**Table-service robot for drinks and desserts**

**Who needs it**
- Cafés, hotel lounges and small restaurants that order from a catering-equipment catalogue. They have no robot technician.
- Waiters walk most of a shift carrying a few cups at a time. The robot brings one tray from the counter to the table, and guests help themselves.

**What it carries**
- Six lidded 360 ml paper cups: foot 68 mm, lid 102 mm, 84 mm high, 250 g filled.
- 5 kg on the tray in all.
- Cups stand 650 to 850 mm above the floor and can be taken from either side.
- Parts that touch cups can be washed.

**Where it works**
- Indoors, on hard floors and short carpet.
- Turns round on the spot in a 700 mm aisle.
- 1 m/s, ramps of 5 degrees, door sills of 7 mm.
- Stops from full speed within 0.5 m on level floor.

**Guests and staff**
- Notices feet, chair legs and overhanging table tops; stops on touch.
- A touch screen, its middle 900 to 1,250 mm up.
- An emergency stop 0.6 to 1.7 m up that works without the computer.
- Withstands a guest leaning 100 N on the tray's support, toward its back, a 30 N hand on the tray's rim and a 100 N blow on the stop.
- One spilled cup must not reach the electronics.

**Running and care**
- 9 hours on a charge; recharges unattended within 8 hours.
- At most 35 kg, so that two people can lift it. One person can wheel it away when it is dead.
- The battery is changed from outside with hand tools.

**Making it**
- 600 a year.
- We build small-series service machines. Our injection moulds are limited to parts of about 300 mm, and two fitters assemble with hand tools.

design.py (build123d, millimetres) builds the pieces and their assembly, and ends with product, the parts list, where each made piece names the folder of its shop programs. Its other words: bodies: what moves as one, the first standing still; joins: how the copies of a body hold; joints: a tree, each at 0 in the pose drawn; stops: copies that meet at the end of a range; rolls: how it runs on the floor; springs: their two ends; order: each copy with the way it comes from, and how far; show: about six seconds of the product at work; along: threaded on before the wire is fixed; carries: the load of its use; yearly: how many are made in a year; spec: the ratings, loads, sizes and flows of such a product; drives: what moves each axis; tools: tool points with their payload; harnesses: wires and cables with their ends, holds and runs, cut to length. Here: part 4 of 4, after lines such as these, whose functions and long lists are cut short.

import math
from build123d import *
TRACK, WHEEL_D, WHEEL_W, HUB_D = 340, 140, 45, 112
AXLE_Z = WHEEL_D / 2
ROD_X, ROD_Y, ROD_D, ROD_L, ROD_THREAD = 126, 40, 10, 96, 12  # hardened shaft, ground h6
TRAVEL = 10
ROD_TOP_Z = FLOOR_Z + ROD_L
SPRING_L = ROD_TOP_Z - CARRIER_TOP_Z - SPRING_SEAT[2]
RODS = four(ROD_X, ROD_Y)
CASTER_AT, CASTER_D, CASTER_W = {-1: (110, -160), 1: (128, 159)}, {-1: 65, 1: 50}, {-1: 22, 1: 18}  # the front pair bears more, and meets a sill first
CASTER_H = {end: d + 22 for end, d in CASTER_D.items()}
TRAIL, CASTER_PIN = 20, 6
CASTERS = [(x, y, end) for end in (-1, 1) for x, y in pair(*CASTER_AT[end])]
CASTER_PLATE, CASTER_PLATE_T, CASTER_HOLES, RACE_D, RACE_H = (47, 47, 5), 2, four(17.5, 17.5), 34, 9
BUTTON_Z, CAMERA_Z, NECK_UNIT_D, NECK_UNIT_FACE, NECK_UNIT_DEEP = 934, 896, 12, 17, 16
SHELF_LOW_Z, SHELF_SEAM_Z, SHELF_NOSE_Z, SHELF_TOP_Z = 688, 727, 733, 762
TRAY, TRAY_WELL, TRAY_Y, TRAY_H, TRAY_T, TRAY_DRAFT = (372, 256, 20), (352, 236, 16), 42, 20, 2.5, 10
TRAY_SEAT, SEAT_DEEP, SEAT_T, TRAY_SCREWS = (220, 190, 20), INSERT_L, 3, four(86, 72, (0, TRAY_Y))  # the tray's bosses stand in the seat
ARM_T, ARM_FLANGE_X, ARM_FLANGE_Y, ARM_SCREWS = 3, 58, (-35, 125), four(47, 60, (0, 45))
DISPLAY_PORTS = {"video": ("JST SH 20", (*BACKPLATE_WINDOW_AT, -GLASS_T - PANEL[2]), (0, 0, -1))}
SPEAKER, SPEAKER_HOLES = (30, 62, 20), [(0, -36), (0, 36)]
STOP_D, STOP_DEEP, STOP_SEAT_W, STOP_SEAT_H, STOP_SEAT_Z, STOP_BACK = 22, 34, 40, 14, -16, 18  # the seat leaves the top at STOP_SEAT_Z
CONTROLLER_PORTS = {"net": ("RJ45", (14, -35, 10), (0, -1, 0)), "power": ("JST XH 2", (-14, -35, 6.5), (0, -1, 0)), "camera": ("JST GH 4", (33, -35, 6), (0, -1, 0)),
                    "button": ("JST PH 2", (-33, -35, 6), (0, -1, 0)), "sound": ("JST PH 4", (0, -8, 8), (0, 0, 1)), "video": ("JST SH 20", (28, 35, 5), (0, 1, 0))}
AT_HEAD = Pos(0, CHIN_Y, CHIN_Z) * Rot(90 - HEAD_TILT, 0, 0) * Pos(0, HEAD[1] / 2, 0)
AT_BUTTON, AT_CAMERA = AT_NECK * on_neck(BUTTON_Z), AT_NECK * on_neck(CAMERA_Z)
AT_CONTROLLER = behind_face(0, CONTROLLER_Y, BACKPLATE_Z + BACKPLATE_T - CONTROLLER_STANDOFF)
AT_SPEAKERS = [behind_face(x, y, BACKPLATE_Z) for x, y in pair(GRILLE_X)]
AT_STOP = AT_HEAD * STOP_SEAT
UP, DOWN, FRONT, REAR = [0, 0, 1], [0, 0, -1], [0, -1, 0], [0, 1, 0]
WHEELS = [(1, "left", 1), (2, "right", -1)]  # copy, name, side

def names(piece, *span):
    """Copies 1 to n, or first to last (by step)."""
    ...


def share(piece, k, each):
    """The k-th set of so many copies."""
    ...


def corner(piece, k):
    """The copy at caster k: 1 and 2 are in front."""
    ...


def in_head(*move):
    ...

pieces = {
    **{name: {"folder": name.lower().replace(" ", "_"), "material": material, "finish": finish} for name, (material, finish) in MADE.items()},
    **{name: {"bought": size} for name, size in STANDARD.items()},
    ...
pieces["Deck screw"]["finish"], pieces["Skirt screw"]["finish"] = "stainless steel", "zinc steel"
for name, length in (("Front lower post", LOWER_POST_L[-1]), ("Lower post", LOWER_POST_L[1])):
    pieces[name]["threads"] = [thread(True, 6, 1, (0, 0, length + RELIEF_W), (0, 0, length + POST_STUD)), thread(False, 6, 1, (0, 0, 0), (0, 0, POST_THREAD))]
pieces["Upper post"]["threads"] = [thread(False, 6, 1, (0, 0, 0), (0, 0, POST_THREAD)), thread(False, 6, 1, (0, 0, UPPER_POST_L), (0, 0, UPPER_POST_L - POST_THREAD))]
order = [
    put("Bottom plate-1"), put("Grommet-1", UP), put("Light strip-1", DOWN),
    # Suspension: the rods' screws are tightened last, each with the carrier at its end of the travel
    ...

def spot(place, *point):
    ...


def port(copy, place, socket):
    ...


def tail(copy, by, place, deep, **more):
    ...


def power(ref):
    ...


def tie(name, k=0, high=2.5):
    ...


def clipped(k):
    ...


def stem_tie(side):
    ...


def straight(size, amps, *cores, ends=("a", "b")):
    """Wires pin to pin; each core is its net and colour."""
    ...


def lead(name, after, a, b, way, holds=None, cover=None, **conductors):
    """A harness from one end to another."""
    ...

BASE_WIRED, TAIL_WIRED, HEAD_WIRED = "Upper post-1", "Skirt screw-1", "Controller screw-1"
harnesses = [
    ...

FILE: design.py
    {"name": "Head supply and stop loop", "after": "Foot screw-1",
     "ends": {"a": power("J6"), "b": {**port("Display controller-1", AT_CONTROLLER, CONTROLLER_PORTS["power"]), "after": HEAD_WIRED},
              "stop": tail("Stop button-1", "screw", AT_STOP * Pos(0, 0, 10 - STOP_DEEP) * Rot(0, -90, 0), STOP_D / 2, pitch=5)},
     "holds": {"t1": tie("head", 0, 3), "t2": clipped(3), "t3": stem_tie(1), "t4": clipped(4), "y": {"at": spot(AT_HEAD, 17, -70, -36), "along": in_head(0, 1, 0)}},
     "runs": [["a", 120, [-46, 98, 180], [-66, 70, 144], "t1"],
              {"via": ["t1", 200, [-66, 0, 160], [-30, -50, 186], "t2", 835, [6, -146, 219], [4, -170, 226], [6, -182, 260], [10, -168, 840], [12, -168, 885], "t3"], "cover": "braid"},
              ["t3", 28, "y"], ["y", 42, "b"],
              {"via": ["y", 75, "t4", 190, spot(AT_HEAD, 58, 12, -40), spot(AT_HEAD, 24, 30, -56), spot(AT_HEAD, 50, 54, -54), spot(AT_HEAD, 44, 80, -42), "stop"], "cover": "sleeve"}],
     "wires": [*straight("AWG22", 1.5, "HEAD12V yellow", "GND black"),
               *[[net, f"a.{pin + 2}", f"stop.{pin}", f"AWG24 {colour}", 0.02] for pin, (net, colour) in enumerate((("LOOP", "orange"), ("STOP1", "violet"), ("LOOP", "brown"), ("STOP2", "grey")), 1)]]},
    lead("Pause button", HEAD_WIRED, tail("Pause button-1", "lead", AT_BUTTON, NECK_UNIT_DEEP, pitch=2), port("Display controller-1", AT_CONTROLLER, CONTROLLER_PORTS["button"]),
         [130, [4, -172, 938], spot(AT_HEAD, 26, -76, -46)], wires=straight("AWG26", 0.01, "PAUSE white", "GND black")),
    lead("Neck camera", HEAD_WIRED, tail("Neck camera-1", "lead", AT_CAMERA, NECK_UNIT_DEEP), port("Display controller-1", AT_CONTROLLER, CONTROLLER_PORTS["camera"]),
         [160, [-2, -172, 908], [-6, -164, 945], spot(AT_HEAD, -32, -66, -42)], cables=[{"kind": "USB cable", "d": 2.6, "from": "a", "to": "b", "amps": 0.2}]),
    lead("Video", HEAD_WIRED, port("Touch display-1", AT_HEAD, DISPLAY_PORTS["video"]), port("Display controller-1", AT_CONTROLLER, CONTROLLER_PORTS["video"]), [48, spot(AT_HEAD, -36, 68, -30)],
         cables=[{"kind": "LVDS and touch cable", "d": 3, "from": "a", "to": "b", "amps": 0.5}]),
    {"name": "Speakers", "after": HEAD_WIRED,
     "ends": {"a": port("Display controller-1", AT_CONTROLLER, CONTROLLER_PORTS["sound"]),
              **{name: tail(f"Speaker-{k}", "lead", AT_SPEAKERS[k - 1] * Pos(0, 0, 16) * Rot(0, -i * 90, 0), SPEAKER[0] / 2, pitch=1.5) for k, name, i in WHEELS}},
     "runs": [["a", 85, spot(AT_HEAD, i * 16, 0, -50), spot(AT_HEAD, i * 48, 0, -36), name] for _, name, i in WHEELS],
     "wires": [[f"SOUND{k}{pole}", f"a.{2 * k + pin - 2}", f"{name}.{pin}", f"AWG26 {colour}", 0.6] for k, name, _ in WHEELS for pin, pole, colour in ((1, "P", "red"), (2, "N", "black"))]},
]

product = {
    "name": "Single-column serving robot",
    "yearly": 600,
    "pieces": pieces,
    "bodies": {
        "frame": ["Bottom plate-1"],
        **{f"{name} carrier": [f"Axle carrier-{k}", f"Axle cap-{k}", f"Motor stator-{k}", f"Bump buffer-{k}", *share("Bush", k, 4), *share("Seat washer", k, 2), *share("Axle screw", k, 2), *share("Bearing inner ring", k, 2)] for k, name, _ in WHEELS},
        **{f"{name} wheel": [f"Motor hub-{k}", f"Tyre-{k}", *share("Bearing outer ring", k, 2)] for k, name, _ in WHEELS},
        **{f"fork {k}": [corner("Caster fork", k)] for k in range(1, 5)},
        **{f"roller {k}": [corner("Caster wheel", k)] for k in range(1, 5)},
    },
    # Nuts and standoffs that "press" are clinched; "glue" is solvent cement between ABS pieces, and adhesive tape elsewhere
    "joins": [
        *[[copy, f"Axle carrier-{k}", "press"] for k in (1, 2) for copy in share("Bush", k, 4)],
        *[[f"Droop buffer-{k}", f"Guide rod-{k}", "press"] for k in range(1, 5)],  # stretched over the rod by hand
        *[[copy, corner("Caster bridge", k), "press"] for k in range(1, 5) for copy in share("Caster nut", k, 4)],
        *[[f"Bridge stud-{k}", f"Suspension bridge-{k}", "press"] for k in (1, 2)],
        *[[f"Insert-{k}", f"Insert boss-{k}", "press"] for k in range(1, 9)],  # set with heat
        *[[copy, "Equipment plate-1", "press"] for copy in names("Equipment nut", 12) + names("Seam nut", 8) + names("Board standoff", 8)],
        *[[copy, bracket, "press"] for k, bracket in ((1, "Camera bracket-1"), (2, "Lidar bracket-1")) for copy in share("Bracket nut", k, 2)],
        *[[copy, "Upper plate-1", "press"] for copy in names("Deck nut", 4) + names("Waist nut", 4)],
        *[[copy, "Display carrier-1", "press"] for copy in names("Head nut", 4) + names("Carrier nut", 8) + names("Head standoff", 4)],
        *[[copy, f"{name.title()} shelf arm-1", "press"] for k, name, _ in WHEELS for copy in share("Arm nut", k, 4)],
        ["Head stem-1", "Head foot-1", "weld"],  # TIG, a 3.5 mm fillet in front and behind
        *[[copy, "Column foot-1", "press"] for copy in names("Dowel", 2)],
        *[[copy, "Deck-1", "glue"] for copy in names("Deck boss", 4) + ["Column seal-1"]],
        *[[copy, "Skirt-1", "glue"] for copy in names("Insert boss", 4)], ["Camera window-1", "Front skirt-1", "glue"], ["Ribbon switch-1", "Bumper rail-1", "glue"],
        *[[copy, "Tray-1", "glue"] for copy in names("Insert boss", 5, 8)],
        *[[copy, "Cup plate-1", "glue"] for copy in names("Plate peg", 4)],
        *[[copy, "Tray liner-1", "rests"] for copy in names("Cup", 6)],
        *[[copy, "Tray-1", "rests"] for copy in ("Tray liner-1", "Cup plate-1")],
        *[[copy, "Battery strap-1", "glue"] for copy in names("Battery pad", 2, 5)], ["Light strip-1", "Bottom plate-1", "glue"],
        ["Battery pad-1", "Battery lid-1", "glue"], ["Touch display-1", "Bezel-1", "glue"],
        *[[copy, on, "glue"] for copy, on in zip(names("Cable clip", 4), ["Skirt-1", "Front skirt-1", "Upper plate-1", "Display carrier-1"])],
    ],

    "joints": [
        *[{"name": f"{name} suspension", "type": "slide", "on": "frame", "moves": f"{name} carrier", "at": [side * ROD_X, 0, AXLE_Z], "axis": UP, "range": [-TRAVEL, TRAVEL]} for _, name, side in WHEELS],
        *[{"name": f"{name} wheel", "type": "hinge", "on": f"{name} carrier", "moves": f"{name} wheel", "at": [side * TRACK / 2, 0, AXLE_Z], "axis": [1, 0, 0]} for _, name, side in WHEELS],
        *[{"name": f"swivel {k}", "type": "hinge", "on": "frame", "moves": f"fork {k}", "at": [x, y, CASTER_H[end] - RACE_H], "axis": UP} for k, (x, y, end) in enumerate(CASTERS, 1)],
        *[{"name": f"caster {k}", "type": "hinge", "on": f"fork {k}", "moves": f"roller {k}", "at": [x, y + TRAIL, CASTER_D[end] / 2], "axis": [1, 0, 0]} for k, (x, y, end) in enumerate(CASTERS, 1)],
    ],
    "stops": [stop for k, name, _ in WHEELS for stop in (
        {"joint": f"{name} suspension", "at": -TRAVEL, "between": [f"Axle carrier-{k}", f"Droop buffer-{2 * k}"]},  # on both rods alike
        {"joint": f"{name} suspension", "at": TRAVEL, "between": [f"Bump buffer-{k}", f"Suspension bridge-{k}"]})],
    "springs": [{"copy": f"Spring-{k}", "from": ["frame", [x, y, ROD_TOP_Z]], "to": ["left carrier" if x > 0 else "right carrier", [x, y, ROD_TOP_Z - SPRING_L]]} for k, (x, y) in enumerate(RODS, 1)],
    # Direct drive: 820 degrees a second on a 140 tyre is 1 m/s. The drivers brake electrically.
    "drives": [{"joint": f"{name} wheel", "by": [f"Motor stator-{k}", f"Motor hub-{k}"], "rated": 3, "peak": 8, "speed": 820} for k, name, _ in WHEELS],
    "rolls": {"along": FRONT, "wheels": [[f"{name} wheel", f"Tyre-{k}"] for k, name, _ in WHEELS] + [[f"caster {k}", corner("Caster wheel", k)] for k in range(1, 5)]},
    "tools": [{"on": "Tray-1", "at": [0, TRAY_Y, SHELF_TOP_Z + TRAY_T], "payload_kg": 5}],
    "carries": [{"on": ["Tray-1"], "newtons": 50}],
    "harnesses": harnesses,
    "order": order,
    "show": [
        {"light": True, "seconds": 0.5},
        {"move": {"roll": 700}, "seconds": 2},
        {"move": {"left suspension": 7, "right suspension": 7}, "seconds": 0.4},
        {"move": {"left suspension": 0, "right suspension": 0}, "seconds": 0.4},
        {"move": {f"swivel {k}": 180 for k in range(1, 5)}, "seconds": 0.8},
        {"move": {"roll": 0}, "seconds": 2},
    ],
    "spec": {"grams": 31500, "volts": 25.9, "watts": 55, "run_hours": 9,
             "loads": [{"on": "Shelf top-1", "newtons": 100, "way": DOWN, "at": [0, ARM_FLANGE_Y[1], SHELF_TOP_Z - SEAT_DEEP]},  # a guest leans on the shelf
                       {"on": "Tray-1", "newtons": 30, "way": DOWN, "at": [TRAY_WELL[0] / 2, TRAY_Y, SHELF_TOP_Z + TRAY_H]},  # a hand rests on the tray's rim
                       {"on": "Stop button-1", "newtons": 100, "way": DOWN, "at": list(AT_STOP.position)}]},
}
